Hi, we need a running humanoid robot that race teams and university labs can enter in a half marathon. I expect to sell about 20 a year. It should stand 1.8 m tall, weigh 55 kg with its battery, and run on 48 V. It carries nothing and needs no hands or face; the arms only swing for balance. It runs on dry, dusty roads in ordinary laced sports shoes, size 42, which the teams buy themselves. For a proper stride the knee has to fold at least 130° and the thigh has to swing at least 80° forward. It will fall now and then, so give the front some protection that a team can renew.

It finds its own way. Two instruments are fixed: a lidar with a 104 mm base, held by four M4 on an 84 mm circle, and a 140 mm satellite antenna, held by four M4 on a 60 mm circle. Nothing may stand above the antenna. One battery should last at least 30 minutes of running, and a helper must be able to change it at the roadside without dismantling anything else. A stop button on the robot and a radio stop must each cut the power of every joint, while the computers stay awake.

This is a premium product: speed and repairability come before price. We're a small machining shop, so there's no money for moulds or dies at this number. Our tumbler, which takes the sharp edges off, holds pieces up to 300 mm long.

---

## What one running step asks

The brief wants 55 kg. My masses add up to about 63 kg: torso 20.4, each leg 19.5, each arm 1.9. I size the legs for 63 kg.

I assume that each foot is on the ground for 35% of the stride. A half-sine push that carries the weight then peaks at π/(4 × 0.35) = 2.24 weights: 63 × 9.81 × 2.24 = 1,384 N. Its rms over the stride is √(0.35/2) = 0.42 of the peak.

- Hip roll: the hips lie 138 mm from the middle, so 1,384 × 0.138 = 191 N m.
- Ankle: pushing off just over 100 mm ahead of the ankle takes 139 N m.
- Knee: with the shin leaning 43°, the knee is 249 mm ahead of the ankle. With the force 51 mm ahead of the ankle, 198 mm remain: 274 N m.
- Hip pitch: in the same stance, with the thigh 19° forward, the force passes 66 mm behind the hip: 91 N m.

Swinging the leg comes on top, so heavy pieces belong near the hip.

## Where the drives go

| Choice | Taken | Alternative | Why it loses |
|---|---|---|---|
| Knee drive | On the hip pitch axis, with a link to the shin | At the knee | Its gears, motor and output bearing weigh 2.3 kg: 2.3 × 0.405² = 0.38 kg m² more to swing, or 38 N m at 100 rad/s² |
| Ankle drive | 122 mm below the knee, with a rod | At the ankle | 1.24 × (0.365² − 0.122²) = 0.15 kg m² more about the knee |
| Gearing | Two planetary stages | One stage of 9:1 | 8.3 × 9 = 75 N m, against 274 at the knee |
| Ankle axes | Pitch only | Pitch and roll | A second drive adds at least 1.2 kg to each shin |

The last choice has a price: on a side slope only the hip and the soft shoe adapt.

## Ten leg drives in three sizes

Each drive has a bought frameless motor, reducer kit and crossed roller bearing in turned housings. The rotor's front bearing sits partly in the housing's inner wall and the rear one inside the rotor's bell, which keeps the large drive to 102 mm. Output is motor torque × ratio × 0.92.

| Joint | Step peak / rms, N m | Ratio | Drive rated / peak, N m | Gear rated / peak, N m |
|---|---|---|---|---|
| Hip yaw | no step load worked | 25 | 55 / 154 | 70 / 160 |
| Hip roll | 191 / 80 | 40 | 88 / 246 | 110 / 250 |
| Hip pitch | 91 / 38 | 30 | 82 / 229 | 110 / 240 |
| Knee | 274 / 115 | 45 | 124 / 343 | 160 / 350 |
| Ankle | 139 / 58 | 55 | 63 / 177 | 85 / 190 |

Knee and ankle have under 10% in hand on rms torque, without swinging the leg. The whole stride's rms has to be worked out for every joint, hip yaw too; any above its rating needs a larger motor or ratio. At 48 V the knee reaches 5,200 × 6 / 45 = 693°/s.

## Three hip axes through one point

Yaw stands upright beside the pelvis, roll lies behind the hip and pitch lies outboard. The knee drive sits inboard on the same axis as pitch. With the hips 276 mm apart and both legs upright, 38 mm remain between the two knee drives' caps and 13 mm between their plugs.

The cradle between roll and pitch turns the load through a right angle, so that corner has a 12 mm fillet. I estimate up to 105 MPa there, to be tested.

## Knee: a link inside the thigh

A 44 mm crank, a 405 mm link and an equal lever on the shin make a parallelogram. With the knee bent 62°, a running step puts 274 / (0.044 × cos 8°) = 6.3 kN on the link, which runs on needle bearings rated 20 kN static.

The link is 16 × 16.5 mm and fluted. In the plane in which it swings it buckles at π² × 71,000 × 5,120 / 405² = 22 kN, so the driver limits it to 12 kN. The full 343 N m is therefore there from 21° to 119° of bend; with the leg straight about 181 N m remain, and at 145° about 137. Stops at −3° and 146° meet the crank, so they don't load the link.

The thigh is two milled halves with 2.5 mm skins, open at the back so that the shin can fold in.

## Ankle and foot

Two 60 mm levers and a rod drive the ankle. With the toes 43° up, the rod carries 139 / (0.060 × cos 43°) = 3.2 kN, or 18 MPa on its 18 × 10 mm bushes.

The foot plate is 11 mm thick and solid where it leaves the fork: 1,384 × 68 / (59 × 11² / 6) = 79 MPa. A printed last fills the shoe, so that its laces hold it.

## Torso, mast and arms

A milled pelvis carries a square column and a frame of 6 mm plates. The antenna stands on a plate over four struts, above everything but a raised forearm; the lidar stands on the torso's roof. The arms carry nothing, so each has three bought servo modules of 9 N m rated and 30 N m peak.

The frame's two side plates end in lifting eyes. They pass through the roof's front corners, so that straps rise 16 mm ahead of the mast plate, and each takes an 8 mm shackle. The straps may have 50 mm of slack and must stretch 100 mm in a caught fall, which then pulls 2 × 63 × 9.81 × (50 + 100) / 100 = 1,854 N. If one eye takes it all, that is 1,854 / ((22 − 10) × 6) = 26 MPa beside its hole. The frame's floor passes on the share of the 41 kg below it, 1,207 N: 1,207 × 54 / (108 × 6² / 6) = 101 MPa, and perhaps twice that at its front edge, to be tested against the 240 that 6061-T6 bears. Windows beside the column would nearly double this, so the floor has none there.

## What the shop makes

| Pieces | Material | Process | What it asks of the shape |
|---|---|---|---|
| Drive housings, covers, flanges, bells | 7075-T6 | Turned, drilled | Round seats, few chuckings |
| Rotor shafts, axles, ankle and rod pins | 42CrMo4 | Turned; axles and pins hardened and ground | Plain journals |
| Knee link's pins | 16MnCr5 | Turned, case-hardened, ground | A hard race for the needles |
| Hip and leg links, foot plate | 7075-T6 | Milled | Corner radii, pockets open to a face |
| Pelvis, column, shoulder and elbow pieces | 6061-T6 | Milled | Access from few sides |
| Torso frame, mast | 6061-T6 | Laser-cut, fine holes drilled | Flat |
| Back, chest and cage plates | 5052-H32 | Laser-cut | Flat |
| Shells, caps, foot last, arm tips | PA12 | Laser-sintered | Open hollows |
| Front pads | Foam | Milled from slab or block | Flat backs for tape |

None needs a mould or die. Thighs, shins, knee links and large plates are longer than 300 mm, so their edges are broken by the cutter instead of the tumbler.

## Power, stop and cables

The 15 Ah pack feeds a contactor and six fused outlets. Stop button, radio receiver and the brake resistor's thermal cut-out lie in series with the contactor's coil, so each cuts all joints. The converter for the computers branches off ahead of the contactor. If the battery can't take braking energy, a 2.2 ohm resistor takes 58² / 2.2 = 1.5 kW.

Each arm and each hip-to-ankle chain has one outlet, from which cables with power and data run from drive to drive; the knee drives have their own. The 8 mm leg cables loop outside the hip joints, with little slack to spare on the knee drive's loop, whose length must be checked over the hip's whole range.

## Assembly and service

Drives are built first, then each leg from its yaw drum down. The legs go into the pelvis; column, frame, arms, electrics, mast and cage follow, and pads come last. The knee drive's screws lie inside the thigh, so changing it means opening the thigh. For a new battery, four screws free the lid and the pack pulls off its dock by a strap.

## Check against the brief

| Target | Verdict |
|---|---|
| 1.8 m tall | Met: 1,798 mm to the antenna's top |
| 55 kg | Missed: about 63 kg. To lose 8 kg before release, the legs, 39 kg of it, have to be worked out anew with lighter drives and links, which the model still lacks; or may it weigh 63 kg? |
| 48 V | Met |
| Knee 130° | Met: 145°, with under 1 mm estimated between shin, link and thigh at the stop; sum up the tolerances there, or lower the stop |
| Thigh 80° forward | Met: 100°, though the foam thigh pad touches the yaw drum from about 97°, or sooner with the hip rolled, so its top must be cut back |
| Size 42 shoe | Fit to be tested |
| Lidar and antenna | Met: both screw circles. Missed: a raised forearm stands 705 + 255 − 940 = 20 mm above the antenna, so the gait computer must bar that pose |
| 30 minutes | To be tested: 15 Ah at an assumed 25 A gives 36 |
| Battery change | Met: only its lid comes off |
| Both stops, computers awake | Met by the circuit |
| Dust | To be tested: gears and motors are sealed, the torso is open, so its fans need filters and its boards a coating |
| Falls | To be tested: renewable foam, 71 mm deep at the chest but hollowed by twelve cells |
| No moulds or dies | Met |
| Half marathon at speed | Not shown: pace and motor heat over 21 km have to be worked out |
| Finds its own way | Open: sensors and computers are in the model, their software has to be written |
| Repairability | Changing each drive has yet to be timed |
| Price | Not costed |

No joint has a brake, so a stop lets the robot collapse, which could hurt someone beside it. A rolling frame, which isn't in the model yet, must therefore hold it by its lifting eyes whenever it stands with someone in reach; on the road people must stay farther away than it can fall, and stop it by radio: can the teams ensure that? A helper changes the battery only while the robot lies on the ground or hangs in that frame.

Weak spots still to be mended:
- The sun gears' flanks see an estimated 1,390 MPa at a drive's peak torque, against about 1,500 that they bear. That is too close for an estimate: the gear maker has to work it out, or the driver must cap the torque lower.
- A straight hanging arm needs 2° of shoulder roll to clear the yaw drum, so the joint's range must begin there instead of at 0°.

design.py (build123d, millimetres) builds the pieces and their assembly, and ends with product, the parts list, where each made piece names the folder of its shop programs. Its other words: bodies: what moves as one, the first standing still; joins: how the copies of a body hold; joints: a tree, each at 0 in the pose drawn; loops: pins that close a linkage; couples: gears, screws, belts and cables; cables: drawn only; order: each copy with the way it comes from, and how far; show: about six seconds of the product at work; yearly: how many are made in a year; spec: the ratings, loads, sizes and flows of such a product; drives: what moves each axis; tools: tool points with their payload; balances: it walks, flies, swims or balances; tolerances: datums, sizes and fits that matter, by piece. Part 1 of 6:

FILE: design.py
"""Running biped, 1.8 m: ten built leg drives, six bought arm modules, milled links, an open sensor mast."""

import functools
import math
from typing import NamedTuple

from build123d import *

# Limbs are drawn as right limbs, +y toward the body's middle. Torso heights count from the hip axis.

CUT = Mode.SUBTRACT
UPWARD = (Align.CENTER, Align.CENTER, Align.MIN)
DOWNWARD = (Align.CENTER, Align.CENTER, Align.MAX)
FIT = 0.04  # off a pilot or a running shaft
PRESS, WIDE_PRESS = 0.04, 0.08  # on a pressed shaft; on the bearing carrier's rim
NOSE_FIT, BOND = 0.1, 0.03  # off a drive's nose; gap for retaining compound
PIN_PRESS = 0.01  # the gear set's pins are m6
DOWEL_PRESS = 0.01  # an ISO 8734 dowel is m6
DOWEL_SLIP = 0.03  # a stock oversize reamer, for a hole that slips over a dowel beside a pilot or pin
LEAD = 0.5  # lead-in chamfer
EDGE = 1.5  # chamfer round the leg's links

# ---- Skeleton
HIP_Y, THIGH, SHIN, ANKLE_HEIGHT = 138, 405, 365, 88
SHOULDER_X, SHOULDER_Y, SHOULDER_Z = 6, 195, 705
UPPER_ARM, FOREARM = 275, 255


class Pose(NamedTuple):
    """Degrees from standing upright; toes out, limb out, limb forward, joint bent and toes up count as plus."""

    hip_yaw: float
    hip_roll: float
    hip_pitch: float
    knee: float
    ankle: float
    shoulder_pitch: float
    shoulder_roll: float
    elbow: float


POSE = {"right": Pose(2, -2, 12, 89, -2, -6, 4, 81), "left": Pose(4, -3, 19, 62, 43, -23, 4, 66)}
LOWEST = Pose(-40, -25, -45, 0, -30, -90, 0, 0)
HIGHEST = Pose(40, 25, 100, 145, 50, 90, 90, 120)
STANCE, SOLE_HALF = POSE["left"], 50
STANCE_LEG = ANKLE_HEIGHT + SHIN * math.cos(math.radians(STANCE.ankle)) + THIGH * math.cos(math.radians(STANCE.hip_pitch))
HIP_Z = STANCE_LEG * math.cos(math.radians(STANCE.hip_roll)) - SOLE_HALF * math.sin(math.radians(STANCE.hip_roll))

# ---- Screws: pitch, clearance hole, and each head's diameter and height. All go in with medium-strength threadlocker
PITCH = {3: 0.5, 4: 0.7, 5: 0.8, 6: 1.0}
CLEARANCE = {3: 3.4, 4: 4.5, 5: 5.5, 6: 6.6}
CAP, BUTTON, FLAT = "ISO4762", "ISO7380", "ISO10642"
HEADS = {
    CAP: {3: (5.5, 3), 4: (7, 4), 5: (8.5, 5), 6: (10, 6)},
    BUTTON: {3: (5.7, 1.65), 4: (7.6, 2.2), 5: (9.5, 2.75), 6: (10.5, 3.3)},
    FLAT: {3: (6.72, 1.86), 4: (8.96, 2.48), 5: (11.2, 3.1)},
}
INSERT_LENGTH = 6  # brass heat-set inserts, M4


class Bolts(NamedTuple):
    """A set of like screws. Each seat lies under a head, its z away from the shank; the thread begins at grip."""

    kind: str
    d: float
    length: float
    grip: float
    seats: tuple

    def at(self, place):
        return self._replace(seats=tuple(place * seat for seat in self.seats))

    def only(self, *numbers):
        return self._replace(seats=tuple(self.seats[k] for k in numbers))


def frame(origin, z, x=None):
    return Location(Plane(origin, x_dir=x or ((1, 0, 0) if z[0] == 0 else (0, 0, 1)), z_dir=z))


PX, NX, PY, NY, PZ, NZ = (1, 0, 0), (-1, 0, 0), (0, 1, 0), (0, -1, 0), (0, 0, 1), (0, 0, -1)


def seats(way, *points):
    return tuple(frame(point, way) for point in points)


def polar(radius, angle):
    return radius * math.cos(math.radians(angle)), radius * math.sin(math.radians(angle))


def circle_of(count, diameter, z, way, first=None):
    first = 180 / count if first is None else first
    return seats(way, *((*polar(diameter / 2, first + k * 360 / count), z) for k in range(count)))


def both(*values):
    return [sign * value for value in values for sign in (-1, 1)]


# ---- Leg drives. The output face lies on z = 0 and the body runs toward +z
COVER_Z, BEARING_Z, COVER_END = 2.5, 9, 10.5  # front cover's face, output bearing's face, the cover's rim round the bearing
PINCH = 0.2  # cover and gear carrier stand off housing and flange, so that they clamp the output bearing's rings, which are up to 0.12 narrow
NOSE_Z, COVER_GRIP = COVER_END + PINCH, 4
RECESS = 1.5  # depth of a link's pilot on an output flange
SEAL_W, SEAL_RIM = 4, 4
HUB_LENGTH, HUB_FLOOR, HUB_SEAT = 7, 11, 6  # gear set's output hub; z of its pocket's floor and of its screws' heads
CARRIER_T, STAGE_PLATE, GEAR_GAP, BACKLASH = 4.5, 2.5, 0.5, 0.4  # output carrier's plate, the plate between the stages, room beside a gear; off a drawn planet
PLANET_PIN, PLANET_RIM, PLANET_WEB, SUN_BORE = (12, 7), 3, 2, 3.6  # a planet's pin and its bore; the encoder rod passes through both suns
WALL, CARRIER_WEB, CARRIER_BOSS = 5, 2.5, 27  # housing's middle wall; web and boss of the bearing carrier in it
DRIVE_PIN_LENGTH, CASE_PIN, CASE_SKIN = 6, (3.5, 4), 2  # the carrier's pins are as thick as the dowel; the ring case's: diameter, length; its wall beside the teeth
HOUSING_SKIN = 2.5  # round the gear set and the stator
ROTOR_BEARING = (12, 21, 5)  # 6801
ROTOR_SPAN, SUN_HEX, WEB, AIR_GAP = 17, 7, 6, 0.6
CIRCLIP_GROOVE, CIRCLIP_T, CIRCLIP_SLOT = 11.5, 1, 1.1  # DIN 471, 12 mm
BELL_SEAT = 18
REAR_T, SPIGOT, CORD = 3, 5.5, 1.5  # rear cover, its spigot and its O-ring
PAD_T, PAD_SQUEEZE = 1.5, 0.3  # silicone sheet, and how far it is pressed together
BOARD_T, BOARD_HOLE = 1.6, 3.2
RING_MAGNET, DISC_MAGNET, ENCODER_ROD, SENSOR_HOLE = (16, 24, 3), (6, 3), 3, 28
ROD_FOOT = 3  # z of the encoder rod's end in the output flange
CUP_D, CUP_STEM, CUP_PLAY, SHIELD_BORE = 8, 5, 0.1, 13  # the disc magnet's cup; the shaft's hollow end screens the two magnets from each other
SOCKET, SOCKET_Y, PLUG_HEIGHT, PLUG_EXIT = (22, 9, 9), 27, 14, 9
SOCKET_PIN_X, SOCKET_HOLE = 7, 3  # its power pins are soldered through the board
BUS, ARM_BUS, LEAD_WIRE, SIGNAL = 8, 5, 7, 3  # cables: 2 x 4 mm2 in FEP with a CAN pair; 2 x 1 mm2 likewise; 10 mm2; thin leads
SADDLE, SADDLE_Y, PLUG_TIE = (18, 8, 10), 37, (12, 14.4, 3.6)  # a tie holds each cable on the cap, ahead of its plug
CAP_WALL = 2
PHASE_PITCH, PHASE_HOLE, LEAD_HOLE = 7, 3, 5.5  # the phase pads on the driver board; the leads' holes in the rear cover
THERMISTOR_ANGLE = 30  # where the lead of the winding's thermistor comes up
LEADS_AT = [Pos(0, k * PHASE_PITCH, 0) for k in (-1, 0, 1)] + [Rot(0, 0, 180 + THERMISTOR_ANGLE)]
END_PLUG_HEIGHT = 4


class Driver(NamedTuple):
    """A driver board and the heat pad under it."""

    board: str
    pad: str
    diameter: float
    phase_x: float
    screws: list


DRIVER = Driver("Driver board", "Heat pad", 72, -31, [polar(31, 45 + 90 * k) for k in range(4)])
LARGE_DRIVER = Driver("Large driver board", "Large heat pad", 110, -50, [(x, y) for x, half in ((-27, 15.5), (-16, 46), (22, 22)) for y in both(half)])


class Drive(NamedTuple):
    name: str
    nose: float  # pilot diameter
    flange: float
    step: float  # z of the mounting face
    mount: tuple  # count, thread, circle
    bearing: tuple  # crossed rollers: bore, outside, width
    cover: tuple  # front cover's screws: count, thread, length
    land: float  # output flange's pilot and seal land
    output: tuple  # count, thread, circle
    dowel: float
    hub: tuple  # gear set's output hub: diameter, bore, screw circle
    pocket: float  # length of the gear set's ring case, which is as wide as the output bearing
    dish: float  # the bearing carrier's seat in the middle wall
    motor: tuple  # stator: outside, stack, over the windings, inside, rim; rotor's bore; slots, poles
    cap: tuple  # diameter, height
    driver: Driver

    @property
    def output_size(self):
        """The small drive has the medium one's output bearing, flange and seal."""
        return "Large" if self is LARGE else "Medium"

    @property
    def bearing_end(self):
        return BEARING_Z + self.bearing[2]

    @property
    def wall_z(self):
        return self.bearing_end + self.pocket

    @property
    def stack_z(self):
        return self.rear_z - 1 - (self.motor[2] + self.motor[1]) / 2

    @property
    def rotor_end(self):
        return self.stack_z + self.motor[1] + 2

    @property
    def rotor_bearing_z(self):
        return self.wall_z + WALL - CARRIER_WEB

    @property
    def rear_z(self):
        return self.wall_z + WALL + 1 + self.motor[2] + 1

    @property
    def board_z(self):
        return self.rear_z + REAR_T + PAD_T - PAD_SQUEEZE

    @property
    def magnet_z(self):
        return self.board_z - 2.2 - DISC_MAGNET[1]

    @property
    def shield_z(self):
        return self.magnet_z - CUP_STEM - 1

    @property
    def length(self):
        return self.rear_z + REAR_T + self.cap[1]

    @property
    def windings(self):
        return self.motor[0] - 2 * self.motor[4]

    @property
    def coil_radius(self):
        return (self.windings + self.motor[3] + 2.6) / 4

    @property
    def lead_x(self):
        """Where the phase leads leave the windings."""
        return min(self.driver.phase_x, -self.motor[3] / 2 - 2.5)

    @property
    def lead_d(self):
        """2.5 mm2 on the large motor, 1.5 on the others, in PTFE."""
        return 2.7 if self is LARGE else 2

    @property
    def lead_slant(self):
        """The leads' sideways run for each mm of rise to their pads."""
        return (self.driver.phase_x - self.lead_x) / (self.board_z - self.rear_z + 1)

    @property
    def rear_d(self):
        return self.motor[0] + 20

    @property
    def rear_circle(self):
        return self.motor[0] + 11

    @property
    def spigot_d(self):
        return self.motor[0] + 4

    def mount_bolts(self, grip, length):
        return Bolts(CAP, self.mount[1], length, grip, circle_of(self.mount[0], self.mount[2], self.step - grip, NZ))

    def output_bolts(self, grip, length):
        return Bolts(BUTTON if self is LARGE else CAP, self.output[1], length, grip, circle_of(self.output[0], self.output[2], -grip, NZ))

    @property
    def dowel_at(self):
        return Pos(self.dowel - self.land / 2, 0, -4)

    @property
    def cover_bolts(self):
        count, thread, length = self.cover
        return Bolts(CAP, thread, length, COVER_GRIP + PINCH, circle_of(count, self.bearing[1] + thread + 4, COVER_END - COVER_GRIP, NZ, 0))

    @property
    def hub_bolts(self):
        """They hold by 5 mm of thread when the carrier's pins meet their holes, and draw it home."""
        return Bolts(CAP, 5, 20, self.bearing_end - HUB_LENGTH - HUB_SEAT, circle_of(4, self.hub[2], HUB_SEAT, NZ))

    @property
    def drive_pins(self):
        return circle_of(self.output[0], self.output[2], self.bearing_end, NZ, 0)

    @property
    def case_pins(self):
        return circle_of(8, self.bearing[1] - 6, self.wall_z, PZ)

    @property
    def rear_bolts(self):
        return Bolts(FLAT, 3, 8, REAR_T, circle_of(4, self.rear_circle, self.rear_z + REAR_T, PZ))

    @property
    def cap_bolts(self):
        grip = 10 - REAR_T
        return Bolts(BUTTON, 3, 10, grip, seats(PZ, *((x, y, self.rear_z + REAR_T + grip) for x, y in self.driver.screws)))

    def socket_at(self, sign):
        return Pos(0, sign * SOCKET_Y, self.board_z + BOARD_T)

    def saddle_at(self, sign):
        """Where the cable lies on its saddle; z runs along it and x stands out from the cap."""
        return frame((0, sign * SADDLE_Y, self.board_z + BOARD_T + SOCKET[2] + PLUG_EXIT), (0, sign, 0), PZ)

    def tie_at(self, sign):
        return self.saddle_at(sign) * Pos((BUS - PLUG_TIE[0]) / 2, 0, -PLUG_TIE[2] / 2)


LARGE = Drive("Large", 118, 140, 25, (8, 5, 129), (70, 100, 13), (12, 4, 12), 78, (8, 6, 58), 5, (48, 28, 38), 26.5, 82, (115, 17, 30, 87, 2.8, 72, 24, 28), (120, 13.5), LARGE_DRIVER)
MEDIUM = Drive("Medium", 98, 116, 25, (8, 4, 106), (50, 80, 13), (12, 4, 12), 58, (8, 6, 40), 5, (31, 12, 21), 28, 62, (85, 23, 34, 63, 2.2, 51, 18, 20), (103, 9.5), DRIVER)
SMALL = MEDIUM._replace(name="Small", nose=96, flange=114, step=16, mount=(12, 4, 106), cover=(12, 3, 10), pocket=24.5, motor=(70, 18, 28, 51, 2, 40, 18, 20), cap=(88, 9.5))
DOWEL_LENGTH = 10
DOWEL_SLOT = (1, 0.02)  # the second dowel of a pair stands in a slot, this much longer and wider than itself
MOUNT_FLANGE, REAR_FLANGE = 8, 8
GEAR_EFFICIENCY = 0.92


class Stage(NamedTuple):
    """A planetary stage whose sun drives and whose ring stands."""

    module: float
    teeth: tuple  # sun, planet, ring
    planets: int
    face: float

    @property
    def circles(self):
        return [self.module * count for count in self.teeth]

    @property
    def ratio(self):
        return 1 + self.teeth[2] / self.teeth[0]


class Gear(NamedTuple):
    """A bought reducer kit: the first stage lies at the housing's wall, the second at the output bearing."""

    drive: Drive
    first: Stage
    second: Stage
    torques: tuple  # its rated and its repeated peak N m

    @property
    def ratio(self):
        return round(self.first.ratio * self.second.ratio)

    @property
    def name(self):
        return f"{self.drive.name} {self.ratio}-to-1 gear"

    @property
    def first_z(self):
        return self.drive.wall_z - GEAR_GAP - self.first.face

    @property
    def second_z(self):
        return self.drive.bearing_end + CARRIER_T + GEAR_GAP


# A running step of 2.24 times the weight asks 191 N m of the hip roll (80 rms), 274 of the knee and 139 of the ankle (58 rms).
# That puts at most 1230 MPa on the case-hardened suns' flanks, and a drive's peak torque at most 1390; they bear 1500
YAW_GEAR = Gear(MEDIUM, Stage(0.7, (24, 36, 96), 3, 4), Stage(0.9, (20, 30, 80), 4, 8), (70, 160))
ROLL_GEAR = Gear(MEDIUM, Stage(0.5, (18, 54, 126), 3, 7), Stage(0.9, (20, 30, 80), 4, 12), (110, 250))
PITCH_GEAR = Gear(LARGE, Stage(0.7, (24, 48, 120), 3, 4), Stage(1.125, (20, 30, 80), 4, 8), (110, 240))
KNEE_GEAR = Gear(LARGE, Stage(0.6, (18, 63, 144), 3, 6), Stage(1.125, (20, 30, 80), 4, 11.5), (160, 350))
ANKLE_GEAR = Gear(SMALL, Stage(0.5, (15, 60, 135), 3, 5.5), Stage(1, (16, 28, 72), 4, 10), (85, 190))

# ---- Hip, about the point where its three axes cross
YAW_AT, YAW_TURN = Pos(0, 0, 105), Rot(0, 0, 90)
ROLL_AT = frame((-95, 0, 0), NX, PZ)
PITCH_AT = frame((0, -23, 0), NY)
KNEE_DRIVE_AT = frame((0, 17, 0), PY)
YAW_Z, ROLL_X, PITCH_Y, KNEE_DRIVE_Y = YAW_AT.position.Z, ROLL_AT.position.X, PITCH_AT.position.Y, KNEE_DRIVE_AT.position.Y
DRUM_D, DRUM_BORE, DRUM_Z, DRUM_TOP, DRUM_TAB, LEDGE = 124, 119, 108, 195, 16, 8
VENT, VENT_Z, VENT_PITCH, VENT_TWIN = (4.5, 36), 166, 26, 4
YAW_STOP, YAW_PIN, YAW_TRACK = 43, (8, 20), 10  # degrees each way; the stop pin and the width of its track under the drum
YAW_PIN_R = (DRUM_BORE - YAW_TRACK) / 2
YAW_PIN_AT = Pos(-YAW_PIN_R, 0, 96)
LUG_HALF, LUG_END = 44, 114
PELVIS_HALF, PELVIS_END, PELVIS_Z, LUG_TOP, PELVIS_TOP = 55, 100, 112, 150, 162
PELVIS_HOLES = ((-42, 131, 12), (6, 125, 5.5), (24, 120, 4.5))  # in its front: y, z, diameter
LUG_BOLTS = Bolts(CAP, 6, 16, 5.5, seats(PZ, *((x, sign * y, LUG_TOP + 5.5) for x, y in ((78, 28), (104, 8)) for sign in (-1, 1))))  # in the drum's frame, +x inward
DRUM_AT = Pos(0, -HIP_Y, 0) * Rot(0, 0, 90)
YAW_MOUNT = MEDIUM.mount_bolts(LEDGE, 16)
BRACKET_HALF, BRACKET_UNDER, SLEEVE_END, SLEEVE_ROUND, ROLL_WALL = 38, 91, -174, -140, 10
BRACKET_EYE = 25  # a hole between the yaw output's screws
YAW_OUTPUT = MEDIUM.output_bolts(8, 18)
ROLL_MOUNT = MEDIUM.mount_bolts(ROLL_WALL, 18)
ROLL_OUTPUT = MEDIUM.output_bolts(5.5, 16)
CRADLE_D, CRADLE_T, CRADLE_HALF, CRADLE_HUB, CRADLE_PLATE = 144, 12, 44, 32, 11.5  # in the pitch drive's frame
CRADLE_Z, CRADLE_FILLET = LARGE.step - CRADLE_T, 12  # the fillet lies between plate and ring
PITCH_MOUNT = LARGE.mount_bolts(CRADLE_T, 20)  # the heads stand inside the thigh's hub, so that no counterbore weakens the ring
STRAP_HALF, STRAP_WAIST, STRAP_T, POST_X, POST_WALL, POST_FOOT = 22, 15, 5, (-90, -72), 7, 16
STRAP_Z = LARGE.length + 0.5
POST_BOLTS = Bolts(CAP, 5, 25, POST_FOOT, seats(PZ, *((POST_X[1] - 6, y, LARGE.step + POST_FOOT) for y in both(12))))
STRAP_BOLT = Bolts(CAP, 3, 16, 8 + REAR_T, circle_of(1, LARGE.rear_circle + 2, LARGE.rear_z + REAR_T + 8, PZ, 0))  # through the rear cover into the housing

# ---- Thigh, from the hip axis
THIGH_HALF, THIGH_FRONT, THIGH_SKIN, THIGH_WALL = 42, 64, 2.5, 3
HUB_R, HUB_ROOM, HUB_OUTER, EAR_R, EAR_CIRCLE = 73.5, 70.5, 35, 6, 76
EAR_TOP, NECK_RELIEF = 27, (-39.5, -87.5, 22)  # the outer half's rear ear and neck end here, and pass under the cradle's fillet; the relief's x, z and radius
EAR_ANGLES, EAR_RELIEF = (135, 35, 0), (92, 20)  # the inner half's ears pass under the yaw bracket when the leg swings in: the relief's distance from the hip axis and its radius
THIGH_BACK = ((-23, -98), (-5.5, -335))  # two points of the rear edge
KNEE_R, FORK_HALF, FORK_Z = 36, 28, -345
FORK_TOP = -289  # the rear wall ends here, clear of the folded shin
THIGH_SLOT = (27, -112, -322, 18)  # x, top, bottom, width
SLOT_BRIDGE = (-199, -222)  # across the outer half's slot
THIGH_GROOVE = (-340.5, 5, 1.5)  # across the front, over the knee: z, width, depth
THIGH_EYE = Bolts(BUTTON, 4, 5, 0, seats(PX, (THIGH_FRONT, -30, -330)))  # a spare tapped hole
CLIP_W, CLIP_T, CLIP_REACH, CLIP_BOSS, CLIP_Y = 10, 1.2, 12, 9, -30.5  # two P-clips hold the ankle's cable inside the outer half
CLIPS_AT = tuple(Pos(x, CLIP_Y, z) * Rot(0, lean, 0) * frame((0, 0, 0), PY) for x, z, lean in ((27, -210, -35), (15, -341, 53)))  # the cable runs along their y
CLIP_BOLTS = Bolts(BUTTON, 4, 8, 2 * CLIP_T, tuple(place * Pos(0, 0, 2 * CLIP_T) for place in CLIPS_AT))
CLIP_EYE = Pos(-CLIP_REACH, 0, CLIP_T - BUS / 2)
CABLE_GATE = (-37.5, -359, -319, 15)  # in the cheek's rear rim, outside the shin's sweep: y of its sill, bottom, top, corner radius
GATE_RIM, GATE_SKIN, GATE_SKIN_TOP = 8, 3.5, -311  # rim and skin of the outer cheek are thicker round the gate
GATE_X = THIGH_BACK[1][0] + GATE_RIM
KNEE_POCKET = (28, 165, 380, 10)  # inside each cheek, under the bush: radius, two angles, width
PITCH_OUTPUT = LARGE.output_bolts(5, 16)
KNEE_MOUNT = LARGE.mount_bolts(8, 16)
FRONT_BOSSES, REAR_BOSSES = (-125, -215, -305), (-150, -270)


def thigh_back(z):
    (x0, z0), (x1, z1) = THIGH_BACK
    return x0 + (x1 - x0) * (z - z0) / (z1 - z0)


EARS = [polar(EAR_CIRCLE, angle) for angle in EAR_ANGLES]
BOSSES = [(THIGH_FRONT - 5.5, z) for z in FRONT_BOSSES] + [(thigh_back(z) + 5.5, z) for z in REAR_BOSSES]
THIGH_BOLTS = Bolts(CAP, 4, 25, 17, seats(PY, *((x, 17, z) for x, z in EARS + BOSSES)))
THIGH_DOWELS = seats(PY, (-24, -DOWEL_LENGTH / 2, -78), (THIGH_FRONT - 5.5, -DOWEL_LENGTH / 2, -334))  # the lower one lines up the knee's bushes
THIGH_PAD, THIGH_PAD_Z = (36, 116, 264), -190  # thick, wide, long; its middle
TAPE_W, TAPE_T = 44, 0.5
THIGH_TAPES = {"right": (-127, -288), "left": (-122, -216)}

# ---- Knee: crank, link and lever make a parallelogram inside the thigh
KNEE_CRANK, KNEE_LEVER_ANGLE, KNEE_EYE = 44, 70, 16
KNEE_PIN, KNEE_PIN_BORE, NEEDLE_FIT = 20, 12, 0.01  # the needles run on the hardened pin, which is h5 there
KNEE_NEEDLES, LINK_SHIM = (KNEE_PIN, 26, 16), (KNEE_PIN + 0.2, 30, 0.5)  # drawn-cup needle bearing HK 2016, ISO 3245; a shim closes it on each side
LINK_T, LINK_W, LINK_EYE, LINK_GAP = 16.5, 16, 18, 18  # thickness, width, radius of its eyes; the forks in which they lie
LINK_FLUTE = (THIGH - 64, 8.5, 5)  # in both faces: length, width, depth
KNEE_STOPS, HORN_W = (-3, 146), 14  # the crank's horn meets the thigh at these angles, so that no stop loads the link
CRANK_T, CHEEK_T = KNEE_DRIVE_Y - LINK_GAP / 2, 5
CHEEK_Z = -CRANK_T - LINK_GAP
CRANK_OUTPUT = LARGE.output_bolts(4.5, 16)
CHEEK_BOLTS = LARGE.output_bolts(25, 35).only(4, 5, 6)
CHEEK_DOWEL, CHEEK_DOWELS = (6, 16), circle_of(4, 66, -0.5, NZ)  # the crank serves both legs; the right cheek takes the last two
CHEEK_POSITION = 0.02  # tolerance zone of the holes for dowels and crank pin
KNEE_PIVOT, KNEE_RECESS = (25, 28, 11.5, 35, 1.5, 1.5), 42  # flanged bush, ISO 3547: bore, outside, length, flange, its thickness, the radius under it
AXLE_SEAT, AXLE_HEAD, END_PLAY = 8, (41, 2.4), 0.1

# ---- Shin, from the knee axis
SHIN_HEAD, SHIN_HEAD_R, SHIN_HALF, SHIN_GAP, SHIN_STEP_Z, LEVER_HALF = 27, 30, 18, LINK_GAP / 2, -54, 19
AXLE_BOLTS = Bolts(CAP, 4, 25, 17, circle_of(5, 15, 17, PZ, 0))  # from the axle's inner end
AXLES_AT = [frame((0, sign * (SHIN_HEAD - AXLE_SEAT), 0), (0, sign, 0)) for sign in (-1, 1)]
AXLE_LENGTH = AXLE_SEAT + FORK_HALF - SHIN_HEAD + KNEE_PIVOT[2] + END_PLAY
ANKLE_DRIVE_AT = frame((0, 14.6, -122), NY)
ANKLE_DRIVE_Y, ANKLE_DRIVE_Z = ANKLE_DRIVE_AT.position.Y, ANKLE_DRIVE_AT.position.Z
SHIN_DRUM_R, SHIN_SLEEVE, SHIN_WAIST = 60, 34, 12
LINK_RELIEF = (-33, -72)  # a pocket in the shin's back takes the link at the folded knee: x of its floor, z of its lower end
SHIN_TAPER = ((30, -195), (19, -325))  # half width and z, top and bottom
SHIN_SLOT, SHIN_WEB = (-202, -305, 11), 1.5  # top, bottom, width; half the web
SHIN_POCKETS = ((16, 11), (24, 14))  # half widths at top and bottom: inner face, outer face
SHIN_GROOVES, SHIN_GROOVE = ((-1, (24, -42), (40, -70)), (1, (5, -40), (21, -40))), (4.5, 1.5)  # face and two ends; width, depth
ANKLE_MOUNT = SMALL.mount_bolts(8, 16)

# ---- Ankle and foot, from the ankle axis
ANKLE_CRANK, ANKLE_EYE = 60, 15.5
ANKLE_PIVOT, ANKLE_R = (18, 20, 17, 26, 1, 1), 20  # flanged bush, ISO 3547
ANKLE_HEAD, ANKLE_HOLLOW = (25, 2), (12, 42)  # the pin's head and its collar; its bore and the bore's depth
FORK_IN, FORK_OUT, FORK_BASE, FORK_X = SHIN_HALF + ANKLE_PIVOT[4] + END_PLAY, 29.5, 8, (-25, 32)
TOE_STOP, SPUR, SPUR_R, SPUR_HALF = 35, 33, 7, 10  # with the toes this far down, a spur under the shin meets the fork's front wall
STOP_BLOCK_X = (-18, 4)  # with the toes up, the fork's levers meet two blocks on the shin while the rod is still clear of it
FORK_WALL_X, FORK_WALL_TOP = SPUR * math.sin(math.radians(TOE_STOP)) + SPUR_R, -22
ROD_T, ROD_W, ROD_EYE, ROD_BUSH = 10, 15, 15, (18, 20, 10)  # wrapped bush, ISO 3547
ROD_Y, ROD_LENGTH = (FORK_IN + FORK_OUT) / 2, SHIN + ANKLE_DRIVE_Z
ROD_FORK, ROD_SLOT = (22, 48), (FORK_OUT - FORK_IN + 0.4, 40)  # the rod's lower end straddles the foot's lever: width, and height over the pin
ROD_PIN_TIP, ROD_PIN_BORE, ROD_CHEEK = 12, (12, 11), 5.6  # each pin is held on both sides of its bush: its thin end; its hollow; the cheek round that end
ROD_PIN_LENGTH = ROD_SLOT[0] + ROD_CHEEK
ANKLE_DISC, ANKLE_SPACER, ANKLE_SPIGOT = 36, 25, (24, 3)  # radii of the crank's disc and of its cheek's hub; the hub's spigot
ANKLE_WINDOW = ((33, -9, 3), (45, 0, 3), (33, 9, 3))  # in the cheek's arm
ANKLE_CRANK_Z, ANKLE_CHEEK_Z = ANKLE_DRIVE_Y - FORK_IN, ANKLE_DRIVE_Y - FORK_OUT  # the faces beside the rod, in the drive's frame
ANKLE_OUTPUT = SMALL.output_bolts(ROD_CHEEK - ANKLE_CHEEK_Z, 30)._replace(kind=BUTTON)
SOLE_T, BUFFER_T, FOOT_T = 20, 6, 11
SOLE_TOP = SOLE_T - ANKLE_HEIGHT
FOOT_TOP = SOLE_TOP + BUFFER_T + FOOT_T
FOOT_OUTLINE = ((-56, 0, 24), (20, 0, 29.5), (100, 0, 30))  # heel, arch, ball
FOOT_BOLTS = Bolts(FLAT, 5, 20, FOOT_T, seats(NZ, *((x, y, FOOT_TOP - FOOT_T) for x in (-15, 18) for y in both(10))))
FOOT_POCKETS = (((-63, 19), (-33, 14)), ((55, 12), (113, 26)))  # in its top, at heel and toe: x and half width of each end
FOOT_FLOOR = 2.5
LAST_WALL, LAST_HEEL, LAST_X = 2, 30, (40, 155)  # the last in the shoe: wall, height round the heel, instep and toe
LAST_TOE = (65, 40.5)  # half axes of the toe's plan, which leaves a blunt rim
LAST_BOLTS = Bolts(BUTTON, 4, 10, LAST_WALL, seats(PZ, *((x, 0, FOOT_TOP + LAST_WALL) for x in (-70, 120))))
ANKLE_BOLT = Bolts(BUTTON, 6, 12, ANKLE_HEAD[1], seats(PY, (0, FORK_OUT + ANKLE_HEAD[1], 0)))
SHOE_HEEL, SHOE_TOE, SHOE_WALL = -95, 185, 4
SHOE_ROWS = (  # x, half width, height above the sole, fullness
    (-94, 9, 38, 2.6), (-91, 19, 64, 3), (-84, 28, 75, 3.6), (-70, 35, 76, 4.5), (-45, 39, 68, 5), (-15, 40, 58, 5), (15, 41, 57, 5), (45, 43, 57, 3.6),
    (70, 46, 49, 2.8), (95, 48, 39, 2.6), (120, 47, 32, 2.6), (145, 41, 26, 2.6), (165, 31, 21, 2.5), (178, 19, 15, 2.3), (184, 7, 7, 2),
)
SHOE_MOUTH = ((-58, 0, 26), (-10, 0, 31.5), (30, 0, 31.5))
SHOE_SEAM = ((136, 45), (124, 16, 12), (95, 11, 20), (75, 19, 10), (45, 14, 20), (25, 28, 8), (8, 12, 10), (-45, 14, 40), (-100, 52))  # edge of toe cap, side panel and heel counter: x, height
SHOE_PANEL, TONGUE, TONGUE_AT = 0.8, (26, 24, 4), Pos(67, 0, SOLE_TOP + 59) * Rot(0, -65, 0)

# ---- Torso, from the middle of the hip axis
COLUMN_X, COLUMN_HALF, COLUMN_WALL, COLUMN_BOLT_X, COLUMN_BOLT_Y = 5, 48, 3, (-20, 40), 38
COLUMN_WINDOW = (14, 212, 238)  # half width, bottom, top
FLOOR_Z, ROOF_TOP, FRAME_T, FRAME_HALF, FRAME_X = 245, 667, 6, 100, (-28, 80)
SIDE_Z = (FLOOR_Z + FRAME_T, ROOF_TOP - FRAME_T)
SIDE_Y, PANEL_T = FRAME_HALF - FRAME_T / 2, 2
COLUMN_BOLTS = Bolts(CAP, 6, 100, SIDE_Z[0] - PELVIS_TOP, seats(PZ, *((x, y, SIDE_Z[0]) for x in COLUMN_BOLT_X for y in both(COLUMN_BOLT_Y))))
COLUMN_DOWEL = 4  # two at each end set the heading of torso and inertial unit
COLUMN_FOOT_DOWELS, COLUMN_HEAD_DOWELS = (seats(PZ, *((48, y, z - DOWEL_LENGTH / 2) for y in both(36.5))) for z in (PELVIS_TOP, FLOOR_Z))
SIDE_TAB, TAB_PLAY = (18, 34), 0.25  # the sides stand in notches of floor and roof
LIFT_EYE, LIFT_HOLE = (57, 79, 699), 10  # each side ends in a lifting eye ahead of the mast: its two edges in x, its top; its hole takes an 8 mm shackle
SIDE_HOLES = ((17, 304), (50, 299))
FLOOR_BOLTS = Bolts(CAP, 3, 14, FRAME_T, seats(NZ, *((x, y, FLOOR_Z) for x in (-19, 11, 41, 71) for y in both(SIDE_Y))))
ROOF_BOLTS = Bolts(FLAT, 3, 12, FRAME_T, seats(PZ, *((x, y, ROOF_TOP) for x in (-16, 8, 50) for y in both(SIDE_Y))))
PANEL_X, CHEST_X = FRAME_X[0] - PANEL_T, FRAME_X[1] + PANEL_T
SHELL_FLANGE, SHELL_WALL, SHELL_Z, SHELL_BACK, LID_X, LID_TOP, SHELL_R = 3, 2, (255, 632), -128, -103, 515, 65
SHELL_BOLTS = Bolts(BUTTON, 3, 12, PANEL_T + SHELL_FLANGE, seats(NX, *((PANEL_X - SHELL_FLANGE, y, z) for z in (325, 410, 470) for y in both(SIDE_Y))))
PANEL_BOLTS = Bolts(BUTTON, 3, 8, PANEL_T, seats(NX, *((PANEL_X, y, 642) for y in both(SIDE_Y))))
LID_BOLTS = Bolts(CAP, 4, 12, 6, seats(NX, *((LID_X - 6, y, z) for z in (345, 497) for y in both(93))))
BATTERY, BATTERY_X, BATTERY_Z = (76, 170, 205), PANEL_X - PAD_T + PAD_SQUEEZE, 298
BAY_PLAY, BAY_LEAD, SHELF_T, PULL_STRAP = 1, 3, 3, (16, 25, 120)  # the pack's strap: rise, width, length
LID_HOLE, HIP_LID_HOLE, CAGE_HOLE, TIE_HOLE = (-109, 365), (-141, 176), (-166, 768), 4.5  # in the flanks: x, z
LID_NOTCH = (326, 22, 4)  # finger notch in the battery lid's rim: z, length, depth
COVER_FRONT, COVER_HALF, COVER_SPAN = 140, 104, (241, 590)
CHEST_TOP = 712
CHEST_BOLTS = Bolts(FLAT, 3, 8, PANEL_T, seats(PX, *((CHEST_X, y, z) for z in (420, 642) for y in both(SIDE_Y))))
COVER_BOLTS = Bolts(CAP, 3, 14, PANEL_T + 5, seats(PX, *((CHEST_X + 5, y, z) for z in (275, 560) for y in both(SIDE_Y))))
CHEST_PAD_FRONT, PAD_HALF, PAD_R, CHEST_PAD_Z, BELLY_PAD_FRONT, BELLY_PAD_Z = 211, 106, 8, (308, 597), 162, (248, 304)
PAD_CELL, PAD_CELL_DEPTH, PAD_RIB = (52, 55, 10), 56, 14  # in the chest pad's back: width, height, corner radius
COLLAR_FRONT, COLLAR_HALF, COLLAR_Z, COLLAR_R = 168, 100, (622, CHEST_TOP), 35
CAMERA_AT, CAMERA = (-45, 676), (30, 28, 28)
BIB, BIB_AT, BIB_TILT = (175, 148), (-13, 425), -11
CAGE_X, CAGE_Z, CAGE_WINDOW, CAGE_WINDOWS = (-279, -110), (519, 798), (56, 62), ((-185, 719), (-185, 585))
CAGE_RODS, CAGE_ROD_D = [(-270, z) for z in (788, 763, 675, 634, 543)], 8
CAGE_Y, CAGE_FOOT = FRAME_HALF + PANEL_T, 490
CAGE_BOLTS = Bolts(BUTTON, 5, 8, PANEL_T, seats(NY, (-21, -CAGE_Y, 605), (-21, -CAGE_Y, 540)))
ROD_BOLTS = Bolts(CAP, 5, 12, PANEL_T, seats(NY, *((x, -CAGE_Y, z) for x, z in CAGE_RODS)))
COMPUTER_X, COMPUTER_Z = (-178, -112), (535, 788)
COMPUTER_BOLTS = Bolts(BUTTON, 4, 10, PANEL_T, seats(NY, *((x, -CAGE_Y, z) for x in (-165, -125) for z in (544, 778))))
FAN, FAN_AT = (60, 15, 50), frame((19, -FRAME_HALF, 624), NY)  # side, depth, screw pitch
FAN_BOLTS = Bolts(CAP, 4, 20, FAN[1], seats(PZ, *((x, y, FAN[1]) for x in both(FAN[2] / 2) for y in both(FAN[2] / 2))))
HIP_BOX_X, HIP_BOX_HALF, HIP_BOX_Z = (-198, -PELVIS_HALF), 103, (110, 143, 194)
HIP_LID_SEAM = (-183, 2, 0.6)  # upright in the lid's flanks: x, width, depth
HIP_BOX_BOLTS = Bolts(BUTTON, 4, 10, 3, seats(NX, *((-PELVIS_HALF - 3, y, 128) for y in both(25, 65))))
HIP_LID_BOLTS = Bolts(CAP, 4, 12, 6, seats(PZ, *((x, y, HIP_BOX_Z[1] + 6) for x in (-189, -72) for y in both(94))))


class Unit(NamedTuple):
    """A bought box that screws hold from behind its wall; z stands out from the wall."""

    size: tuple
    at: Location
    wall: float
    holes: tuple

    @property
    def bolts(self):
        return Bolts(FLAT, 3, 2 * math.ceil(self.wall / 2 + 2), self.wall, seats(NZ, *((x, y, -self.wall) for x, y in self.holes)))


CONTACTOR = Unit((45, 60, 45), frame((FRAME_X[0], -45, 560), PX), PANEL_T, ((0, -22), (0, 22)))
DOCK, DOCK_NOSE = Unit((20, 64, 14), frame((FRAME_X[0], -27, 492), PX), PANEL_T, ((0, -27), (0, 27))), (10, 40, 12)  # the pack slides on to this nose
DOCK_PIN_D, DOCK_PIN_DEPTH, DOCK_PIN_Y = 6, 8, 11  # its two contacts, and how far they enter the pack
DOCK_PINS = [Pos(0, y, -DOCK_NOSE[2] - DOCK_PIN_DEPTH) for y in both(DOCK_PIN_Y)]
DOCK_PIN_LENGTH = DOCK_PIN_DEPTH + DOCK_NOSE[2] + DOCK.size[2]
CONVERTER = Unit((74, 74, 32), frame((FRAME_X[0], 45, 560), PX), PANEL_T, ((-28, -28), (28, 28)))
GAIT_COMPUTER = Unit((150, 130, 45), frame((CHEST_X, 0, 440), PX), PANEL_T, ((-60, -50), (60, 50), (-60, 50), (60, -50)))
CAMERA_UNIT = Unit((CAMERA[2], CAMERA[1], CAMERA[0]), frame((CHEST_X, *CAMERA_AT), PX), PANEL_T, ((-8, 0), (8, 0)))
BEACON = Unit((54, 50, 22), frame((52, -FRAME_HALF, 565), NY), FRAME_T, ((-14, 0), (14, 0)))
IMU = Unit((18, 44, 14), frame((COLUMN_X + COLUMN_HALF, 0, 173), PX), COLUMN_WALL, ((0, -15), (0, 15)))
BRAKE_RESISTOR = Unit((70, 30, 20), frame((32, FRAME_T - FRAME_HALF, 449), PY), FRAME_T, ((-28.5, 0), (28.5, 0)))  # behind two screws in the right side
STOP_RADIO = Unit((80, 60, 28), Pos(-130, -45, HIP_BOX_Z[0] + 3), 3, ((-30, 0), (30, 0)))
SATELLITE_RECEIVER = Unit((80, 60, 28), Pos(-130, 45, HIP_BOX_Z[0] + 3), 3, ((-30, 0), (30, 0)))
POWER_BOARD, POWER_HOLES, STANDOFF = (110, 150), [(x, y) for x in both(50) for y in both(70)], 10
POWER_AT = frame((FRAME_X[0] + STANDOFF, 0, 420), PX)
POWER_OUTLETS = [(-38, y) for y in both(18, 52)] + [(38, y) for y in both(52)]  # two knees, two hips, two arms
OUTLETS_AT = [Pos(x, y, BOARD_T) * Rot(0, 0, math.copysign(90, -x)) for x, y in POWER_OUTLETS]
SWITCH_RODS, SWITCH_PANEL, SWITCH_PANEL_T = CAGE_RODS[2:4], (-30, 80), 3  # the switch panel hangs on two rods at the cage's back, clear of the arms
STOP_AT, SWITCH_AT = (frame((SWITCH_RODS[0][0] - SWITCH_PANEL_T / 2, y, (SWITCH_RODS[0][1] + SWITCH_RODS[1][1]) / 2), NX) for y in (0, 55))
STOP_HEAD, SWITCH_HEAD, BUTTON_DEPTH, BUTTON_HOLE = (30, 27), (18, 14), 34, 16.2  # diameter and rise; depth with the terminals; panel hole of IEC 60947-5-1
BUTTON_LEADS = seats(PX, *((LID_X, y, 524) for y in (30, 48)))
INLET_X, INLET_Y, FUSE_X, HEADER_X = 46, 14, 26, 2  # the power board's battery terminals, its fuses and its row of signal headers
INLET_HOLE, BRAKE_PADS, BRAKE_FUSE, CUTOUT_HEADER = 5.2, ((34, 70), (27, 70)), (50.8, 54), (-22, 68)  # the brake resistor's leads, its fuse, and its thermal cut-out's header

# ---- Mast
LIDAR_AT, LIDAR_D, LIDAR_HEIGHTS = Pos(51, 0, 736) * Rot(0, 4, 0), 100, (37, 101, 114)  # base, window and lid end at these
LIDAR_BOLTS = Bolts(CAP, 4, 12, 6, circle_of(4, 84, -6, NZ))
PEDESTAL_BOLTS = Bolts(CAP, 4, 12, FRAME_T, seats(NZ, *((x, y, SIDE_Z[1]) for x in (30, 68) for y in both(20))))
MAST_X, MAST_Z, MAST_T, MAST = -3, 872, 3, (110, 490)
STRUT_X, STRUT_T, STRUT_W, STRUT_Y = [SHOULDER_X + x for x in both(29)], 10, 16, (102, 126)  # middle of a strut at its foot and its head
STRUT_Z = SHOULDER_Z + 40
STRUT_BOLTS = Bolts(CAP, 4, 12, 6, seats(PZ, (0, -STRUT_Y[0] + 16, STRUT_Z + 6), (0, -STRUT_Y[0] + 25, STRUT_Z + 6)))
MAST_BOLTS = Bolts(FLAT, 4, 12, MAST_T, seats(PZ, (0, -STRUT_Y[1] + 15, MAST_Z + MAST_T), (0, -STRUT_Y[1] + 25, MAST_Z + MAST_T)))
ANTENNA_AT, ANTENNA_D, ANTENNA_H = Pos(MAST_X, 0, MAST_Z + MAST_T), 140, 65
ANTENNA_BOLTS = Bolts(BUTTON, 4, 12, MAST_T, circle_of(4, 60, -MAST_T, NZ))

# ---- Arms, from the point where the shoulder's axes cross. A module's output face lies on z = 0
MODULE_D, MODULE_L, MODULE_OUT, MODULE_OUT_D = 64, 66, 6, 34
MODULE_WALL = 5
MODULE_FRONT = Bolts(BUTTON, 3, 8, 3, circle_of(4, 52, MODULE_OUT - 3, NZ))
MODULE_REAR = Bolts(BUTTON, 3, 10, 4, circle_of(4, 40, MODULE_L + 4, PZ))
MODULE_OUTPUT = Bolts(BUTTON, 4, 10, 4.5, circle_of(4, 24, -4.5, NZ))
ARM_DOWEL, MODULE_DOWELS = 3, circle_of(2, 24, -5, PZ, 0)  # they locate the link on the output and carry its torque
MODULE_DOWEL_FIT = 0.01  # off these dowels, which are h8
MODULE_PLUG = (8, 5, 12)  # diameter, depth in the socket, height; it passes the grommets
REAR_SOCKETS = seats(PZ, *((x, 0, MODULE_L) for x in both(10)))
SIDE_SOCKETS = tuple(Rot(0, 0, angle) * frame((MODULE_D / 2, 0, 18), PX) for angle in both(22))
ARM_PITCH_AT = frame((0, 44, 0), PY)
ARM_ROLL_AT = frame((-37, 0, 0), PX)
ELBOW_AT = frame((0, -24, 0), PY)  # from the elbow axis
ELBOW_CASE_AT = ELBOW_AT * Rot(0, 0, 180)  # its side sockets face back
ARM_PLATE, IDLER_BUSH, IDLER_SCREW = 7, (6, 8, 6, 12, 1, 0.4), (6, 10, 5, 7, 10, 4.5)
HOUSING_NOSE, HOUSING_HALF, HOUSING_SPAN = 71, 36, (40, 88)  # block's ends, along the pitch module
HOUSING_BOLTS = Bolts(CAP, 5, 14, FRAME_T, seats(NZ, *((x, y, SIDE_Z[1] - SHOULDER_Z) for x in both(28) for y in (108, 124))))
HOUSING_DOWELS = seats(PZ, *((x, 116, ROOF_TOP - SHOULDER_Z - DOWEL_LENGTH / 2) for x in both(28)))
HOUSING_SEAM, HOUSING_POCKET = 20, (58, 84, -36, -14, 3.5)  # step in the nose; pocket in front and back: along the module, downward, depth
HOUSING_WINDOW = 21  # half width
YOKE_R, YOKE_HALF, YOKE_Z, YOKE_BLEND = 27, 24, (-36, -47), 8
ARM_TUBE, FOREARM_TUBE, TUBE_WALL, TUBE_SPIGOT = 36, 38, 1.5, 22
ELBOW_R, ELBOW_TOP, ELBOW_BLOCK = 37, 52, (21, 36)  # round end; top face; block's half width and underside
FOREARM_Y, FOREARM_Z = -11, (-42, -50, -228)  # tube's middle; lever's block begins, tube begins, tube ends
UPPER_TUBE_Z = (YOKE_Z[1], ELBOW_TOP - UPPER_ARM)


def cross_bolts(z):
    """Two screws, from either side through the upper arm into its spigot."""
    return Bolts(BUTTON, 4, 8, TUBE_WALL, seats(NY, (0, -ARM_TUBE / 2, z)) + seats(PY, (0, ARM_TUBE / 2, z)))


YOKE_PINS = cross_bolts(UPPER_TUBE_Z[0] - TUBE_SPIGOT / 2)
ELBOW_PINS = cross_bolts(UPPER_TUBE_Z[1] + TUBE_SPIGOT / 2)
FOREARM_AT = Pos(0, FOREARM_Y, 0)
FOREARM_PINS = YOKE_PINS._replace(seats=tuple(FOREARM_AT * Rot(0, 0, angle) * frame((0, -FOREARM_TUBE / 2, FOREARM_Z[1] - 8), NY) for angle in (-40, 40, 180)))
FOREARM_HOLES = ((-175, 2.5), (-202, 4.5))  # in its outer side: z, diameter
SPIGOT_BORE, ARM_CABLE_Z, ARM_CABLE_RUN, ARM_CABLE_HOLE = 20, -90, 95, 12  # the elbow's cable runs this far inside the tube
ARM_CABLE_AT = frame((-ARM_TUBE / 2, 0, ARM_CABLE_Z), NX)


# ---- Sketch planes and features that many pieces share
def side(y):
    """Sketch in x and z at this y; it extrudes toward -y."""
    return Plane.XZ.offset(-y)


def front(x):
    """Sketch in y and z at this x; it extrudes toward +x."""
    return Plane.YZ.offset(x)


def level(z):
    return Plane.XY.offset(z)

def closed_face(runs):
    """A face from corners, each one point, two (a chamfer) or three (an arc), joined by straight lines."""
    edges = []
    for run, following in zip(runs, runs[1:] + runs[:1]):
        if len(run) > 1:
            edges.append(Edge.make_three_point_arc(*run) if len(run) == 3 else Edge.make_line(*run))
        if (following[0] - run[-1]).length > 1e-6:
            edges.append(Edge.make_line(run[-1], following[0]))
    face = Face(Wire(edges))
    return face if face.normal_at().Z > 0 else -face


def outline(*corners, mode=Mode.ADD, bevel=False):
    """A polygon of (u, v) or (u, v, radius); with bevel the third number is a chamfer."""
    points, runs = [Vector(*corner[:2]) for corner in corners], []
    for k, (point, corner) in enumerate(zip(points, corners)):
        size = corner[2] if len(corner) > 2 else 0
        back, on = (points[k - 1] - point).normalized(), (points[(k + 1) % len(points)] - point).normalized()
        half = math.radians(back.get_angle(on)) / 2
        if not size:
            runs.append([point])
        elif bevel:
            runs.append([point + back * size, point + on * size])
        else:
            leg = size / math.tan(half)
            runs.append([point + back * leg, point + (back + on).normalized() * (size / math.sin(half) - size), point + on * leg])
    add(closed_face(runs), mode=mode)


def section(*corners):
    """The half section of a turned piece: (diameter, z) or (diameter, z, chamfer)."""
    outline(*((corner[0] / 2, *corner[1:]) for corner in corners), bevel=True)


def belt(*rolls, mode=Mode.ADD):
    """The outline of a belt that runs anticlockwise round circles (u, v, radius); a negative radius presses it in."""
    headings = []
    for (u0, v0, r0), (u1, v1, r1) in zip(rolls, rolls[1:] + rolls[:1]):
        headings.append(math.atan2(v1 - v0, u1 - u0) - math.asin((r1 - r0) / math.hypot(u1 - u0, v1 - v0)))
    runs = []
    for k, (u, v, r) in enumerate(rolls):
        start = headings[k - 1]
        turn = (headings[k] - start) % math.tau - (math.tau if r < 0 else 0)
        runs.append([Vector(u + r * math.sin(start + turn * t), v - r * math.cos(start + turn * t)) for t in (0, 0.5, 1)])
    add(closed_face(runs), mode=mode)


def window(u0, u1, v0, v1, radius=0, mode=Mode.ADD):
    outline((u0, v0, radius), (u1, v0, radius), (u1, v1, radius), (u0, v1, radius), mode=mode)


def track(radius, start, end, width):
    """A slot along an arc round the origin, anticlockwise between two angles."""
    SlotArc(Edge.make_three_point_arc(*(polar(radius, angle) for angle in (start, (start + end) / 2, end))), width)


def post(places, diameter, z0, z1, mode=Mode.ADD):
    """A round boss, or with CUT a hole, from z0 to z1 along each place's z."""
    with Locations(*(place * Pos(0, 0, min(z0, z1)) for place in (places if isinstance(places, (list, tuple)) else [places]))):
        Cylinder(diameter / 2, abs(z1 - z0), align=UPWARD, mode=mode)


def bore(place, diameter, mouth, bottom, lead=LEAD):
    """A seat with a lead-in at its mouth."""
    post(place, diameter, mouth, bottom, CUT)
    with Locations(place * Pos(0, 0, mouth) * Rot(180 if bottom < mouth else 0, 0, 0)):
        Cone(diameter / 2 + lead, diameter / 2, lead, align=UPWARD, mode=CUT)


def clear(bolts, sink=0):
    """Clearance holes; a counterbore of depth sink over the seats, or the countersinks."""
    head, height = HEADS[bolts.kind][bolts.d]
    post(bolts.seats, CLEARANCE[bolts.d], 0, -bolts.grip, CUT)
    if sink:
        post(bolts.seats, math.ceil(head * 2 + 0.8) / 2, 0, sink, CUT)
    if bolts.kind == FLAT:
        with Locations(*bolts.seats):
            Cone(bolts.d / 2, head / 2, height, align=DOWNWARD, mode=CUT)


def tap(bolts, through=0):
    """Tapped holes: through a wall of this thickness, or blind with the core drilled on."""
    end = bolts.grip + through if through else bolts.length + 1.5 * PITCH[bolts.d]
    start = bolts.grip - 0.5 if bolts.grip == TUBE_WALL else bolts.grip  # a round spigot needs a run-in
    post(bolts.seats, bolts.d, -start, -end, CUT)
    if not through:
        post(bolts.seats, bolts.d - PITCH[bolts.d], -end, -end - 2 * PITCH[bolts.d], CUT)


def insert_holes(bolts):
    post(bolts.seats, bolts.d + 1, -bolts.grip, -bolts.grip - INSERT_LENGTH - 2, CUT)


def dowel_holes(places, diameter, length=DOWEL_LENGTH):
    post(places, diameter, -1, length + 1, CUT)


def slot_and_hole(places, diameter, beyond=1):
    """Takes two dowels that are pressed into the mating piece: the slot sets only the angle, the hole sets the place. Both reach beyond the dowels' ends."""
    (slot_at, hole_at), (longer, wider) = places, DOWEL_SLOT
    with BuildSketch(Plane(slot_at.position, hole_at.position - slot_at.position, Plane(slot_at).z_dir).offset(-beyond)) as slot:
        SlotOverall(diameter + longer, diameter + wider)
    extrude(slot.sketch, amount=DOWEL_LENGTH + 2 * beyond, mode=CUT)
    post(hole_at, diameter, -beyond, DOWEL_LENGTH + beyond, CUT)


def threads(*sets, depth=1.5):
    """The tapped holes of a bought unit, for the parts list."""
    return [
        {"male": False, "d": bolts.d, "pitch": PITCH[bolts.d], "from": tuple((seat * Pos(0, 0, -bolts.grip)).position), "to": tuple((seat * Pos(0, 0, -bolts.length - depth * PITCH[bolts.d])).position)}
        for bolts in sets
        for seat in bolts.seats
    ]


def on_output(drive, place, bolts, sink):
    """A link's pilot, screw holes and dowel hole on a drive's output flange."""
    bore(place, drive.land, RECESS, 0)
    clear(bolts.at(place), sink)
    post(place * drive.dowel_at, drive.dowel + DOWEL_SLIP, -1, 4, CUT)


def mirrored(place):
    """The place on the left of a piece that is symmetric about its own XZ plane, or is mirrored in it."""
    plane = Plane(place)
    return Location(Plane(*((v.X, -v.Y, v.Z) for v in (plane.origin, plane.x_dir, plane.z_dir))))


def either_side(bolts):
    return bolts._replace(seats=bolts.seats + tuple(mirrored(seat) for seat in bolts.seats))


def left_hand(part):
    with BuildPart() as left:
        add(part)
        mirror(about=Plane.XZ, mode=Mode.REPLACE)
    return left.part


ORIGIN = Location()


# ---- Leg drives: made pieces, each in three sizes
def make_housing(drive):
    """Ring case and output bearing share one bore; the front cover clamps both against the middle wall."""
    outer, neck, waist = drive.bearing[1], drive.bearing[1] + 2 * HOUSING_SKIN, drive.motor[0] + 2 * HOUSING_SKIN
    flange_end, rear_flange, wall_end = drive.step + MOUNT_FLANGE, drive.rear_z - REAR_FLANGE, drive.wall_z + WALL
    shoulder = drive.wall_z + 1 if waist > neck else wall_end + 2
    with BuildPart() as housing:
        with BuildSketch(Plane.XZ):
            section(
                (outer, NOSE_Z, LEAD), (drive.nose - NOSE_FIT, NOSE_Z, LEAD), (drive.nose - NOSE_FIT, drive.step), (drive.flange, drive.step, LEAD), (drive.flange, flange_end, 1),
                (neck, flange_end), (neck, shoulder), (waist, shoulder), (waist, rear_flange), (drive.rear_d, rear_flange, 1), (drive.rear_d, drive.rear_z, LEAD),
                (drive.spigot_d, drive.rear_z, LEAD), (drive.spigot_d, drive.rear_z - SPIGOT - 0.5), (drive.motor[0] + 0.05, drive.rear_z - SPIGOT - 0.5, LEAD), (drive.motor[0] + 0.05, drive.stack_z),
                (drive.windings + 2, drive.stack_z), (drive.windings + 2, wall_end), (drive.dish, wall_end), (drive.dish, drive.wall_z + 1.5, LEAD),
                (drive.dish + 6, drive.wall_z + 1.5), (drive.dish + 6, drive.wall_z), (outer, drive.wall_z),
            )
        revolve(axis=Axis.Z)
        tap(drive.mount_bolts(0, MOUNT_FLANGE), through=MOUNT_FLANGE)
        tap(drive.cover_bolts)
        post(drive.case_pins, CASE_PIN[0], 0, WALL, CUT)
        tap(drive.rear_bolts)
        if drive is LARGE:
            tap(STRAP_BOLT)
    return housing.part


def make_front_cover(drive):
    """The output bearing's presser flange; it is centred on the outer ring."""
    seal, ring = drive.land + 2 * SEAL_RIM, drive.bearing[1]
    with BuildPart() as cover:
        with BuildSketch(Plane.XZ):
            section(
                (drive.land + 1, COVER_Z), (drive.nose - 0.2, COVER_Z, 0.3), (drive.nose - 0.2, COVER_END), (ring + FIT, COVER_END, 0.3), (ring + FIT, BEARING_Z),
                (ring - 8, BEARING_Z), (ring - 8, BEARING_Z - 1), (seal, BEARING_Z - 1, 0.3), (seal, COVER_Z + 1.5), (drive.land + 1, COVER_Z + 1.5),
            )
        revolve(axis=Axis.Z)
        clear(drive.cover_bolts, sink=COVER_END)
    return cover.part


def make_output_flange(drive):
    """The bearing's seat is shorter than its inner ring, which the gear carrier clamps against the shoulder. The carrier's pressed pins carry the torque."""
    end = drive.bearing_end - PINCH
    with BuildPart() as flange:
        with BuildSketch(Plane.XZ):
            section(
                (0, 0), (drive.land - FIT, 0, LEAD), (drive.land - FIT, BEARING_Z), (drive.bearing[0] - BOND, BEARING_Z), (drive.bearing[0] - BOND, end, LEAD),
                (drive.hub[0], end, LEAD), (drive.hub[0], HUB_FLOOR), (0, HUB_FLOOR),
            )
        revolve(axis=Axis.Z)
        tap(drive.output_bolts(0, 11.5))
        post(drive.dowel_at, drive.dowel, 4, DOWEL_LENGTH, CUT)
        clear(drive.hub_bolts, sink=HUB_SEAT)
        for pin in drive.drive_pins:
            bore(pin, drive.dowel, PINCH, DRIVE_PIN_LENGTH + 1)
        post(ORIGIN, ENCODER_ROD, HUB_FLOOR, ROD_FOOT, CUT)
    return flange.part


def make_bearing_carrier(drive):
    seat, width, z, dish = ROTOR_BEARING[1] + BOND, ROTOR_BEARING[2], drive.rotor_bearing_z, drive.dish
    with BuildPart() as carrier:
        with BuildSketch(Plane.XZ):
            section(
                (dish - 5, drive.wall_z), (dish + 5, drive.wall_z), (dish + 5, drive.wall_z + 1.5), (dish + WIDE_PRESS, drive.wall_z + 1.5), (dish + WIDE_PRESS, z + CARRIER_WEB, 0.3),
                (CARRIER_BOSS, z + CARRIER_WEB), (CARRIER_BOSS, z + ROTOR_SPAN, LEAD), (seat, z + ROTOR_SPAN, 0.3), (seat, z + ROTOR_SPAN - width),
                (19, z + ROTOR_SPAN - width), (19, z + width), (seat, z + width), (seat, z, 0.3), (dish - 5, z),
            )
        revolve(axis=Axis.Z)
    return carrier.part
